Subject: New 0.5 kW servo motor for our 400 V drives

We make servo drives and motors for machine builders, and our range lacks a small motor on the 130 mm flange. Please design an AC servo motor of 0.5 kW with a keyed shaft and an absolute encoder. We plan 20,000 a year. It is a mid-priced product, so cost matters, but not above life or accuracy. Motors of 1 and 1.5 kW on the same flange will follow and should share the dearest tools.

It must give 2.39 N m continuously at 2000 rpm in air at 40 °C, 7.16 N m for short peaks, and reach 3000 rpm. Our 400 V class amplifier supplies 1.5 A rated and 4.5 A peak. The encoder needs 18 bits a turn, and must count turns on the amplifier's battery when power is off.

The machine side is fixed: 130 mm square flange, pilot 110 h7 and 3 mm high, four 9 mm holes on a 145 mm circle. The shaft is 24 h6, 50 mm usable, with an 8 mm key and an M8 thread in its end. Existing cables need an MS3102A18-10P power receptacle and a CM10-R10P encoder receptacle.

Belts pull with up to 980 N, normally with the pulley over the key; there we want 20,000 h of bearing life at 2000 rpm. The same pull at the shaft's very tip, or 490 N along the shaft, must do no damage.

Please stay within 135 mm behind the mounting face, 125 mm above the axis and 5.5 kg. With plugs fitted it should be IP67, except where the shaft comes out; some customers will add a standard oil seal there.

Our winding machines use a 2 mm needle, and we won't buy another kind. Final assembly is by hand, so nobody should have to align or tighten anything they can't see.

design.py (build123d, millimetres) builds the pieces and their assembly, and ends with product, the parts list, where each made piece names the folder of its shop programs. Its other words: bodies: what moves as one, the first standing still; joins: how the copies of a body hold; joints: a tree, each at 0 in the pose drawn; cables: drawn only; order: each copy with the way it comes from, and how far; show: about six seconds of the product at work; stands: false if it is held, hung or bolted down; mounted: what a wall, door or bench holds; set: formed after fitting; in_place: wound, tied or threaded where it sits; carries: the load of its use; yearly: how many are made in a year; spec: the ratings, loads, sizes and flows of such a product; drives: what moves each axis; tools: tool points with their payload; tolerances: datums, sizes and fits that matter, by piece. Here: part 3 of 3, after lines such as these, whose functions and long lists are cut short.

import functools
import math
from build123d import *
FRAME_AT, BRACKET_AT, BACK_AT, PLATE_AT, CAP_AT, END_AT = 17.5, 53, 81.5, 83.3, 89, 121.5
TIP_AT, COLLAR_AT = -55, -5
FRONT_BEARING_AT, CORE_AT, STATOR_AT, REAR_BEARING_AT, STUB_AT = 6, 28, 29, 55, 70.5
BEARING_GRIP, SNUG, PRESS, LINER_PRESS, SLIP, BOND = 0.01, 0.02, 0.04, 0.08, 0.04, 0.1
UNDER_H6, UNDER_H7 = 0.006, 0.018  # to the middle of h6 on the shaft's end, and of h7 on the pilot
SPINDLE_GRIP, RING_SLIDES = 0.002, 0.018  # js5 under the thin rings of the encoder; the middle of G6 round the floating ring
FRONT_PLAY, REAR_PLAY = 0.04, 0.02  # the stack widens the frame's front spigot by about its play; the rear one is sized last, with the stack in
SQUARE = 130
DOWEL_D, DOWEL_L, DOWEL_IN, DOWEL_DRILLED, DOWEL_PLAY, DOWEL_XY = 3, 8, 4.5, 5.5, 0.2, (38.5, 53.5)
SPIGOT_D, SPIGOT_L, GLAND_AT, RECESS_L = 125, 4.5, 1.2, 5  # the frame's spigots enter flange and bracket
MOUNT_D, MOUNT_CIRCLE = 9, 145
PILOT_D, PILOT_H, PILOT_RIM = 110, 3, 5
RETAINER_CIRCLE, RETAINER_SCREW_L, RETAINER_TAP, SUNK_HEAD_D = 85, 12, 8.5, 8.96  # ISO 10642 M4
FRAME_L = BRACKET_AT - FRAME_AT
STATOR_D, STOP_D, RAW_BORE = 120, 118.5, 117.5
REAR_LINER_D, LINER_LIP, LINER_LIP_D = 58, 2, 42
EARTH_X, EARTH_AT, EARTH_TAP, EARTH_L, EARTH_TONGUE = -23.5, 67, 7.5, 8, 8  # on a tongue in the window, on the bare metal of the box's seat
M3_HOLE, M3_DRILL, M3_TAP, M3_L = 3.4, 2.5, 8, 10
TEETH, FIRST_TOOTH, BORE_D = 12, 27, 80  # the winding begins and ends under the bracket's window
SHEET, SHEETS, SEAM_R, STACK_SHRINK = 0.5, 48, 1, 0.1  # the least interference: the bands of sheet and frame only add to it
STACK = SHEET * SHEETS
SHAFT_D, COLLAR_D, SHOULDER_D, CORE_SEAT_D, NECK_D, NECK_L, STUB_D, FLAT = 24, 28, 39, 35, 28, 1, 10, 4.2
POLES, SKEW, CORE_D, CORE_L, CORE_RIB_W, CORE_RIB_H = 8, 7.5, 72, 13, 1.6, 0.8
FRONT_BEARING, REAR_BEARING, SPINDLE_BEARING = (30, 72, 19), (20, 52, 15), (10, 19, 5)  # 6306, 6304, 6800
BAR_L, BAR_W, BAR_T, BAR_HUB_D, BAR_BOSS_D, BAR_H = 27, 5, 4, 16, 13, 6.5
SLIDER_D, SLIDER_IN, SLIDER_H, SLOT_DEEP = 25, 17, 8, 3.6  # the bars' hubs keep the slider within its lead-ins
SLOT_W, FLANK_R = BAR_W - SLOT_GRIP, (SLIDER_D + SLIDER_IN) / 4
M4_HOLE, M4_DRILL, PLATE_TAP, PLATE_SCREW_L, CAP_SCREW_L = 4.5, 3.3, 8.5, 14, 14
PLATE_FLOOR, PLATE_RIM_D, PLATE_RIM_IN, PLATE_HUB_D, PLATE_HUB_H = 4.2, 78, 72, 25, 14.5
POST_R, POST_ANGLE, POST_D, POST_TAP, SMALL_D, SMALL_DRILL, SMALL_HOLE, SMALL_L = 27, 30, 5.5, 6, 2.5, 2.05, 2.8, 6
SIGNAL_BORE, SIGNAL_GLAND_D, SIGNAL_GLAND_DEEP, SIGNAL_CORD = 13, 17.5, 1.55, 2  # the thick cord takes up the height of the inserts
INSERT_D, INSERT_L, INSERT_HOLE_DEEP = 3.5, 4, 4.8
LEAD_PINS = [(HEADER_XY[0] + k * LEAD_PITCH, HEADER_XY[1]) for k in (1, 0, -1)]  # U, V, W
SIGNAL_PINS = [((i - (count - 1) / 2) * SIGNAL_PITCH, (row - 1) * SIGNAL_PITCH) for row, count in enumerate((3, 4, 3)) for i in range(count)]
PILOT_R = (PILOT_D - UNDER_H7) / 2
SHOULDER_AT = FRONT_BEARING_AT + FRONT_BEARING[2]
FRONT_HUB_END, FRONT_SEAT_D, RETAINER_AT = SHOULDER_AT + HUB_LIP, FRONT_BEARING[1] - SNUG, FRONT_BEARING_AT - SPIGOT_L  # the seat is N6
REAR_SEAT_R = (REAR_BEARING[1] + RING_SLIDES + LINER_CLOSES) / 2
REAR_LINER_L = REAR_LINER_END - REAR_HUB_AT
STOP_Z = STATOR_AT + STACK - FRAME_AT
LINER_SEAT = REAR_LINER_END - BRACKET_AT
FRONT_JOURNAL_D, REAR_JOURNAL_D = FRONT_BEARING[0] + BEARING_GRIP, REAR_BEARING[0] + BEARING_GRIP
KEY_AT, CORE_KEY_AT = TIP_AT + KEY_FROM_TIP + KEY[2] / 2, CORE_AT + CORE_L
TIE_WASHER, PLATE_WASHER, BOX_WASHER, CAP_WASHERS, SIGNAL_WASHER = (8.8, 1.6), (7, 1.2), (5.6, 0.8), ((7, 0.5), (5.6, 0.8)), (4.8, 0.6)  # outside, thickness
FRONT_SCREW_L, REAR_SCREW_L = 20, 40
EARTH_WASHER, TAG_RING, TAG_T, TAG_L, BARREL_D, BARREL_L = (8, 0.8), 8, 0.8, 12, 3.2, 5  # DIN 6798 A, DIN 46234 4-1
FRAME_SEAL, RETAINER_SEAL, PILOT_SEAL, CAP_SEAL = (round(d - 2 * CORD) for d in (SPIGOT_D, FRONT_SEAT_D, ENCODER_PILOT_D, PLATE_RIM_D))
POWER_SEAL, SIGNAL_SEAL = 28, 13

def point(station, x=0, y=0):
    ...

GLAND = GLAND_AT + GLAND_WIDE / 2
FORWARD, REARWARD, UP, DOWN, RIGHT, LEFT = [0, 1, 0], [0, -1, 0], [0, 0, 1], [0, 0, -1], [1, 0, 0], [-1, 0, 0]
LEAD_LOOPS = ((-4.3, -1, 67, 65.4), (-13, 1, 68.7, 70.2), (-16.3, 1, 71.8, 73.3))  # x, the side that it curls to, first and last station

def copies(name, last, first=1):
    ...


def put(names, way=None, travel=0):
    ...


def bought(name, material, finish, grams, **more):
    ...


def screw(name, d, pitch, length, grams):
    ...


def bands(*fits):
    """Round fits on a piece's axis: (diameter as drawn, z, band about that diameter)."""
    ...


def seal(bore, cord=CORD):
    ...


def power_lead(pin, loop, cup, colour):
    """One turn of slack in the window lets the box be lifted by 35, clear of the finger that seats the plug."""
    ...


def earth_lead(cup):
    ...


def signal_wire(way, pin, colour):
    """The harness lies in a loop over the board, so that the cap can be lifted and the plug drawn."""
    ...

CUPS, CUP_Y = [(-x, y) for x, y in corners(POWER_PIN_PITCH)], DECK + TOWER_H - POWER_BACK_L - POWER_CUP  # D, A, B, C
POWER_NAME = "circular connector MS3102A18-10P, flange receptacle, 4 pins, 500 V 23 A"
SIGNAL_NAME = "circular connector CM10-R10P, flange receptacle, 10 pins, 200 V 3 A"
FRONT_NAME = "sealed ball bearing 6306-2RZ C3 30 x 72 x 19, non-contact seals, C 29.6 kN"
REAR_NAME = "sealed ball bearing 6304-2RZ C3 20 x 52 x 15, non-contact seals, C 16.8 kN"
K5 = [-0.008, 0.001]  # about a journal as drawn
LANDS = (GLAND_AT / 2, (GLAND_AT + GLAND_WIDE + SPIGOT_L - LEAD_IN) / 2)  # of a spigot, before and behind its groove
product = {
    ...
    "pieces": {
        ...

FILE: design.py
        "Magnet": bought("sintered NdFeB arc magnet N38SH, 26.5 x 13 x 3, nickel plated", "NdFeB", "nickel", 6.1),
        "Magnet band": bought("aramid yarn with epoxy, 0.3 mm over the crowns", "aramid and epoxy", "#d9c878 plastic", 8.3),
        "Front inner ring": bought(FRONT_NAME, "bearing steel 100Cr6", "bright steel", 95),
        "Front outer ring": bought(FRONT_NAME, "bearing steel 100Cr6", "bright steel", 255),
        "Rear inner ring": bought(REAR_NAME, "bearing steel 100Cr6", "bright steel", 40),
        "Rear outer ring": bought(REAR_NAME, "bearing steel 100Cr6", "bright steel", 105),
        "Spindle inner ring": {"bought": "BEARING 6800", "grams": 1.7},
        "Spindle outer ring": {"bought": "BEARING 6800", "grams": 3.8},
        "Spindle shim": bought("precision shim ring for inner rings, 10 x 12.5 x 1, ground to 0.01", "stainless steel 304", "stainless steel", 0.3),
        "Shaft circlip": bought("shaft circlip DIN 471 30 x 1.5, groove 28.6 x 1.6", "spring steel", "blackened spring steel", 3.2, flexible=True),
        "Rear wave washer": bought("wave spring washer for bearing 6304, 51.5 x 43 x 0.6, 100 N", "spring steel", "bright steel", 3, flexible=True),
        "Spindle wave washer": bought("wave spring washer for a 19 bore, 18.6 x 15.3 x 0.25, 25 N", "spring steel", "bright steel", 0.2, flexible=True),
        "Output key": bought("parallel key DIN6885 A 8 x 7 x 36, steel C45", "steel C45", "bright steel", 15),
        "Core key": bought("parallel key DIN6885 A 6 x 6 x 20, steel C45", "steel C45", "bright steel", 5.3),
        "Dowel": {"bought": f"ISO2338 {DOWEL_D}x{DOWEL_L}"},
        "Retainer screw": {"bought": f"ISO10642 M4x{RETAINER_SCREW_L}"},  # with a locking patch
        "Flange screw": screw("socket cap screw ISO 4762 M5x20 with captive spring washer", 5, 0.8, FRONT_SCREW_L - TIE_WASHER[1], 5.5),
        "Bracket screw": screw("socket cap screw ISO 4762 M5x40 with captive spring washer", 5, 0.8, REAR_SCREW_L - TIE_WASHER[1], 8.5),
        "Plate screw": screw("socket cap screw ISO 4762 M4x14 with captive spring washer", 4, 0.7, PLATE_SCREW_L - PLATE_WASHER[1], 2.6),
        "Cap screw": screw("pan head screw ISO 7045 M3x14 with captive plain and spring washers", 3, 0.5, CAP_SCREW_L - sum(t for _, t in CAP_WASHERS), 1.3),
        "Small screw": screw("pan head screw ISO 7045 M2.5x6 with captive spring washer", 2.5, 0.45, SMALL_L - SIGNAL_WASHER[1], 0.5),
        "Box screw": screw("socket cap screw ISO 4762 M3x10 with captive spring washer", 3, 0.5, M3_L - BOX_WASHER[1], 1),
        "Earth screw": screw("pan head screw ISO 7045 M4x8 with captive toothed lock washer", 4, 0.7, EARTH_L - EARTH_WASHER[1], 2),
        "Earth tag": bought("crimp ring terminal DIN 46234 4-1, M4, 0.5 to 1 mm2", "copper, tinned", "tinned", 0.6),
        "Insert": {"bought": f"INSERT M{SMALL_D}x{INSERT_L}"},
        "Frame seal": seal(FRAME_SEAL),
        "Retainer seal": seal(RETAINER_SEAL),
        "Pilot seal": seal(PILOT_SEAL),
        "Cap seal": seal(CAP_SEAL),
        "Power seal": seal(POWER_SEAL),
        "Signal seal": seal(SIGNAL_SEAL, SIGNAL_CORD),
        "Power receptacle": bought(POWER_NAME, "aluminium, rubber insert", "#1c1d1f paint", 27),
        "Power pin": bought(POWER_NAME, "brass", "silver", 1),
        "Power header": bought("connector header Molex Micro-Fit 3.0 43650, right angle, 5 ways with 3 pins, 600 V 7 A", "PA6-GF30", "black plastic", 1),
        "Power plug": bought("connector plug Molex Micro-Fit 3.0 43645, keyed and latched, with 3 crimped contacts, 600 V 7 A", "PA6", "black plastic", 1),
        "Signal receptacle": bought(SIGNAL_NAME, "zinc", "nickel", 9),
        "Signal insulator": bought(SIGNAL_NAME, "PBT-GF30", "#3a2c1c plastic", 0.8),
        "Signal pin": bought(SIGNAL_NAME, "brass", "gold", 0.06),
        "Code disc": bought("glass code disc 44 x 12 x 1.1, three chromium nonius tracks, 18 bit", "glass", "clear", 3.9),
        "Turn magnet": bought("disc magnet NdFeB N35SH 6 x 2.5, magnetised across its diameter", "NdFeB", "nickel", 0.5),
        "Mask": bought("glass reticle 5 x 5 x 0.7", "glass", "clear", 0.05),
        "Detector": bought("photodiode array for nonius encoders, optoQFN 5 x 5, 3.3 V", "epoxy", "black plastic", 0.07),
        "Emitter": bought("infrared LED 850 nm with collimating lens, TO-18, 20 mA", "steel and glass", "gold", 0.3),
        "Board socket": bought("connector header JST B6B-PH-K, 6 ways, 100 V 2 A", "PA6", "white plastic", 0.3),
        "Harness plug": bought("connector plug JST PHR-6 with crimped contacts, 100 V 2 A", "PA6", "white plastic", 0.3),
    },
    "bodies": {
        "stator": ["Flange-1"],
        "rotor": ["Shaft-1", "Output key-1", "Core key-1", *copies("Rotor core", 2), *copies("Magnet", 2 * POLES), "Magnet band-1", "Front inner ring-1", "Rear inner ring-1",
                  "Shaft circlip-1", *copies("Drive bar", 2), "Slider-1", "Spindle-1", *copies("Spindle inner ring", 2), "Spindle shim-1", "Turn magnet-1", "Code disc-1"],
    },

    "joins": [
        *[[sheet, "Frame-1", "press"] for sheet in copies("Lamination", SHEETS)],  # a shrink fit, made with the frame at 150 C
        ["Frame-1", "Lamination-1", "stake"],
        *[[f"Lamination-{k}", f"Lamination-{k + 1}", "glue"] for k in range(1, SHEETS)],  # the sheet's own bonding varnish, cured in the stack
        *[[coil, "Connection ring-1", "solder"] for coil in copies("Coil", TEETH)],
        *[[f"Coil-{k}", f"Insulator-{k + row}", "tie"] for k in range(1, TEETH + 1) for row in (0, TEETH)],  # wound on, then dipped in varnish and cured
        *[[f"Slot liner-{k}", part, "glue"] for k in range(1, TEETH + 1) for part in (f"Coil-{k}", f"Slot wedge-{k}")],  # by the same varnish
        *[[former, "Connection ring-1", "glue"] for former in copies("Insulator", 2 * TEETH, TEETH + 1)],  # epoxy on the pegs and cheeks, so that no solder joint carries the ring
        ["Power header-1", "Connection ring-1", "solder"], ["Power plug-1", "Power header-1", "snap"],
        *[[f"Magnet-{k + 1}", holder, "glue"] for k in range(2 * POLES) for holder in (f"Rotor core-{k // POLES + 1}", "Magnet band-1")],
        *[[part, "Shaft-1", "press"] for part in (*copies("Rotor core", 2), "Front inner ring-1", "Rear inner ring-1", "Output key-1", "Core key-1")],
        *[[ring, "Spindle-1", "press"] for ring in copies("Spindle inner ring", 2)],
        ["Drive bar-1", "Shaft-1", "glue"], ["Drive bar-2", "Spindle-1", "glue"],  # retaining compound
        *[[ring, "Encoder plate-1", "glue"] for ring in copies("Spindle outer ring", 2)],  # the same, cured under the wave washer's preload before the disc is centred
        ["Front outer ring-1", "Flange-1", "press"], ["Rear liner-1", "Bracket-1", "press"],  # the liner is plain, and still 0.04 tight in a hub at 90 C
        ["Dowel-1", "Frame-1", "press"], ["Dowel-2", "Frame-1", "press"], ["Dowel-3", "Bracket-1", "press"], ["Dowel-4", "Encoder plate-1", "press"], ["Dowel-5", "Encoder plate-1", "press"],
        ["Code disc-1", "Spindle-1", "glue"], ["Turn magnet-1", "Spindle-1", "glue"], ["Emitter-1", "Encoder plate-1", "glue"], ["Mask-1", "Detector-1", "glue"],
        *[[part, "Encoder board-1", "solder"] for part in ("Emitter-1", "Detector-1", "Board socket-1")],
        ["Harness plug-1", "Board socket-1", "press"],  # held by its contacts and a friction lock, and drawn by hand
        *[[insert, "Encoder cap-1", "press"] for insert in copies("Insert", 4)],
        ["Rating label-1", "Frame-1", "glue"], ["Heat label-1", "Frame-1", "glue"], ["Warning label-1", "Encoder cap-1", "glue"],
    ],
    "tolerances": {
        "Lamination": bands((STATOR_D + STACK_SHRINK, SHEET / 2, [0, 0.105])),  # a new die cuts the least size
        "Frame": bands((STATOR_D, STOP_Z - STACK / 2, [-0.025, 0]), *[(SPIGOT_D - FRONT_PLAY, -z, "js6") for z in LANDS], *[(SPIGOT_D - REAR_PLAY, FRAME_L + z, "js6") for z in LANDS]),
        "Flange": bands((SPIGOT_D, FRAME_AT - GLAND, "JS6"), (FRONT_SEAT_D, SHOULDER_AT - FRONT_BEARING[2] / 2, [-0.013, 0.006]), (2 * PILOT_R, -PILOT_H / 2, [-0.017, 0.018])),  # N6, h7
        "Bracket": bands((SPIGOT_D, GLAND, "JS6"), (REAR_LINER_D, LINER_SEAT / 2, "JS6")),
        "Rear liner": bands((REAR_LINER_D + LINER_PRESS, REAR_LINER_L / 2, "js6"), (2 * REAR_SEAT_R, REAR_LINER_L / 2, "JS6")),
        "Shaft": bands((SHAFT_D - UNDER_H6, KEY_AT, [-0.007, 0.006]), (FRONT_JOURNAL_D, SHOULDER_AT - FRONT_BEARING[2] / 2, K5),  # h6 on its end
                       (CORE_SEAT_D + PRESS, CORE_KEY_AT, "js6"), (REAR_JOURNAL_D, REAR_BEARING_AT + REAR_BEARING[2] / 2, K5)),
        "Rotor core": bands((CORE_SEAT_D, 0, "JS7")),
        "Spindle": bands((STUB_D + SPINDLE_GRIP, BAR_H + SPINDLE_BEARING[2], [-0.005, 0.001])),  # js5
        "Encoder cap": {"features": [{"at": [0, -PLATE_RIM_D / 2, GLAND], "size": [-0.15, 0.18]}]},  # the O-ring's bore
        "Slider": {"features": [{"at": flank, "place": 0.01} for side in (1, -1) for flank in ([FLANK_R, side * SLOT_W / 2, -SLIDER_H / 4], [side * SLOT_W / 2, FLANK_R, SLIDER_H / 4])]},
        "Drive bar": {"features": [{"at": [FLANK_R, side * BAR_W / 2, BAR_H - BAR_T / 2], "place": 0.003} for side in (1, -1)]},
    },
    "joints": [{"name": "shaft", "type": "hinge", "on": "stator", "moves": "rotor", "at": point(0), "axis": FORWARD}],
    "drives": [{"joint": "shaft", "by": ["Coil-1", "Magnet-1"], "rated": 2.39, "peak": 7.16, "speed": 18000, "brake": False}],
    "tools": [{"on": "Shaft-1", "at": point(TIP_AT), "payload_kg": 100}],  # it lifts nothing: this is the 980 N that a belt may pull across the tip
    # Motor rail: three-phase PWM from the amplifier, 400 V class, 1.5 A rated and 4.5 A peak, on pins A, B, C (23 A) -> three 0.5 mm2 ETFE leads (9 A)
    #   -> keyed plug (7 A) -> connection ring -> four coils a phase -> star point. Pin D -> 0.5 mm2 earth lead -> ring terminal on the bracket's bare metal.
    # Encoder rail: 5 V, 0.1 A from the amplifier on pins 8 and 5; RS-485 on pins 1 and 2; shield on pin 10
    #   -> six 0.14 mm2 wires -> keyed plug -> encoder board, with a TVS array on the data pair -> emitter and detector.
    # Backup rail: 3.6 V, 15 microamps from the amplifier's battery on pin 4 -> the same plug -> the sleeping controller and two magnetic latches only.
    # The amplifier holds the fuses, trips on overload and limits the 5 V. No brake and no fan.
    # The stop button belongs to the machine and cuts the amplifier's supply.
    "cables": [
        *[power_lead(*lead) for lead in zip(LEAD_PINS, LEAD_LOOPS, CUPS[1:], ("red", "white", "black"))], earth_lead(CUPS[0]),
        *[signal_wire(way, *wire) for way, wire in enumerate(((4, "orange"), (8, "red"), (1, "blue"), (5, "black"), (2, "white"), (10, "green")))],
    ],
    "order": [
        put("Flange-1"),
        put(["Front inner ring-1", "Front outer ring-1"], FORWARD, 35),  # into the warmed hub, down to its lip
        {"group": "rotor", "steps": [
            put("Shaft-1"), put("Core key-1", UP, 15), put("Rotor core-1", REARWARD, 60), put("Rotor core-2", REARWARD, 50),
            put(copies("Magnet", POLES), FORWARD, 90), put(copies("Magnet", 2 * POLES, POLES + 1), REARWARD, 50),
            {"put": ["Magnet band-1"], "in_place": "wound"},
            put(["Rear inner ring-1", "Rear outer ring-1"], REARWARD, 30), put("Drive bar-1", REARWARD, 15)]},
        put("@rotor", REARWARD, 90),
        put("Shaft circlip-1", FORWARD, 70),
        {"group": "retainer", "steps": [put("Bearing retainer-1"), put("Retainer seal-1", REARWARD, 10)]},
        put("@retainer", FORWARD, 70),
        put(copies("Retainer screw", 4), FORWARD, 20),
        {"group": "ring", "steps": [put("Connection ring-1"), put("Power header-1", REARWARD, 10)]},
        {"group": "wound core", "steps": [
            put("Lamination-1"), *[put(sheet, REARWARD, 10) for sheet in copies("Lamination", SHEETS, 2)],
            put(copies("Insulator", TEETH), FORWARD, 20), put(copies("Insulator", 2 * TEETH, TEETH + 1), REARWARD, 20), put(copies("Slot liner", TEETH), REARWARD, 45),
            {"put": copies("Coil", TEETH), "in_place": "wound"}, put(copies("Slot wedge", TEETH), REARWARD, 50), put("@ring", REARWARD, 15)]},
        {"group": "stator", "steps": [
            put("Frame-1"), put("@wound core", FORWARD, 65),  # once cold, the rear spigot is turned to size, true to the stack's bore
            put("Dowel-1", FORWARD, 15), put("Dowel-2", REARWARD, 15), put("Frame seal-1", FORWARD, 15), put("Frame seal-2", REARWARD, 15)]},
        put("@stator", REARWARD, 75),
        put(copies("Flange screw", 4), FORWARD, 35),
        {"group": "bracket", "steps": [put("Bracket-1"), put("Rear liner-1", FORWARD, 30), put("Dowel-3", REARWARD, 15), put("Rear wave washer-1", FORWARD, 30)]},
        put("@bracket", REARWARD, 40),
        put(copies("Bracket screw", 4), REARWARD, 50),
        {"group": "box", "steps": [  # the receptacle comes with its leads, plug and earth tag, which pass down the box's bore
            put("Connector box-1"), put("Power seal-1", UP, 10), put(["Power receptacle-1", *copies("Power pin", 4)], UP, 20), put(copies("Box screw", 8, 5), UP, 35)]},
        put("Box gasket-1", UP, 10),
        put("Power plug-1", UP, 35),
        put("Earth tag-1", UP, 10),
        put("Earth screw-1", UP, 15),
        put("@box", UP, 20),
        put(copies("Box screw", 4), UP, 30),
        put("Slider-1", REARWARD, 20),
        {"group": "board", "steps": [
            put("Encoder board-1"), put("Detector-1", FORWARD, 10), put("Board socket-1", REARWARD, 10),
            put("Mask-1", FORWARD, 10)]},  # set on the chip's marks under a microscope, within 0.01, then cemented
        {"group": "spindle", "steps": [  # both bearings are pressed by their inner rings, until shoulder and shim stop them
            put("Spindle-1"), put("Turn magnet-1", REARWARD, 10), put(["Spindle inner ring-2", "Spindle outer ring-2"], FORWARD, 25),
            put("Spindle shim-1", FORWARD, 20), put("Spindle wave washer-1", FORWARD, 20), put(["Spindle inner ring-1", "Spindle outer ring-1"], FORWARD, 20)]},
        {"group": "encoder", "steps": [
            put("Encoder plate-1"), put(copies("Dowel", 5, 4), REARWARD, 15), put("Emitter-1", REARWARD, 20), put("@spindle", REARWARD, 35), put("Drive bar-2", FORWARD, 15),
            put("Code disc-1", REARWARD, 15),  # the spindle turns in its bearings under a camera; the tracks are nudged true within 0.003, then UV cures the cement
            put("@board", REARWARD, 15), put(copies("Small screw", 3), REARWARD, 20),  # a run against a master encoder stores the remaining error in the board's memory
            put("Pilot seal-1", FORWARD, 10), put("Cap seal-1", REARWARD, 30)]},
        put("@encoder", REARWARD, 20),
        put(copies("Plate screw", 4), REARWARD, 40),
        put("Harness plug-1", REARWARD, 15),
        {"group": "cap", "steps": [
            put("Encoder cap-1"), put(copies("Insert", 4), UP, 10), put("Signal seal-1", UP, 10),
            put(["Signal receptacle-1", "Signal insulator-1", *copies("Signal pin", len(SIGNAL_PINS))], UP, 15), put(copies("Small screw", 7, 4), UP, 20)]},
        put("@cap", REARWARD, 35),
        put(copies("Cap screw", 4), REARWARD, 45),
        put("Rating label-1", RIGHT, 10),
        put("Heat label-1", LEFT, 10),
        put("Warning label-1", REARWARD, 10),
        put("Output key-1", UP, 15),
    ],
    "show": [
        {"move": {"shaft": 90}, "seconds": 0.7}, {"move": {"shaft": 180}, "seconds": 0.7}, {"move": {"shaft": 360}, "seconds": 1},
        {"move": {"shaft": 0}, "seconds": 1.3}, {"move": {"shaft": 1440}, "seconds": 2.5, "steady": True},
    ],
    # L10 at 2000 rpm under the greatest belt pull, 980 N: 28,000 h in front and 41,000 h behind with the pulley on the key; 15,000 and 12,000 h with it at the very tip
    "carries": [{"on": ["Shaft-1"], "newtons": 980}, {"on": ["Shaft-1"], "newtons": 490, "way": REARWARD}],
    "stands": False,
    "mounted": ["Flange-1"],
    "spec": {
        "grams": 4800, "size": [SQUARE, END_AT - TIP_AT, 177.5], "volts": 400, "watts": 500,
        "ip": 67,  # with both plugs on; it leaves out the shaft's passage, which takes the optional oil seal where liquid reaches it
        "mates": [["Flange-1", f"PCD {MOUNT_CIRCLE}"], ["Shaft-1", "M8"]],
        "loads": [{"on": "Shaft-1", "newtons": 980, "way": DOWN, "at": point(TIP_AT)}, {"joint": "shaft", "newton_metres": 7.16}],
    },
}
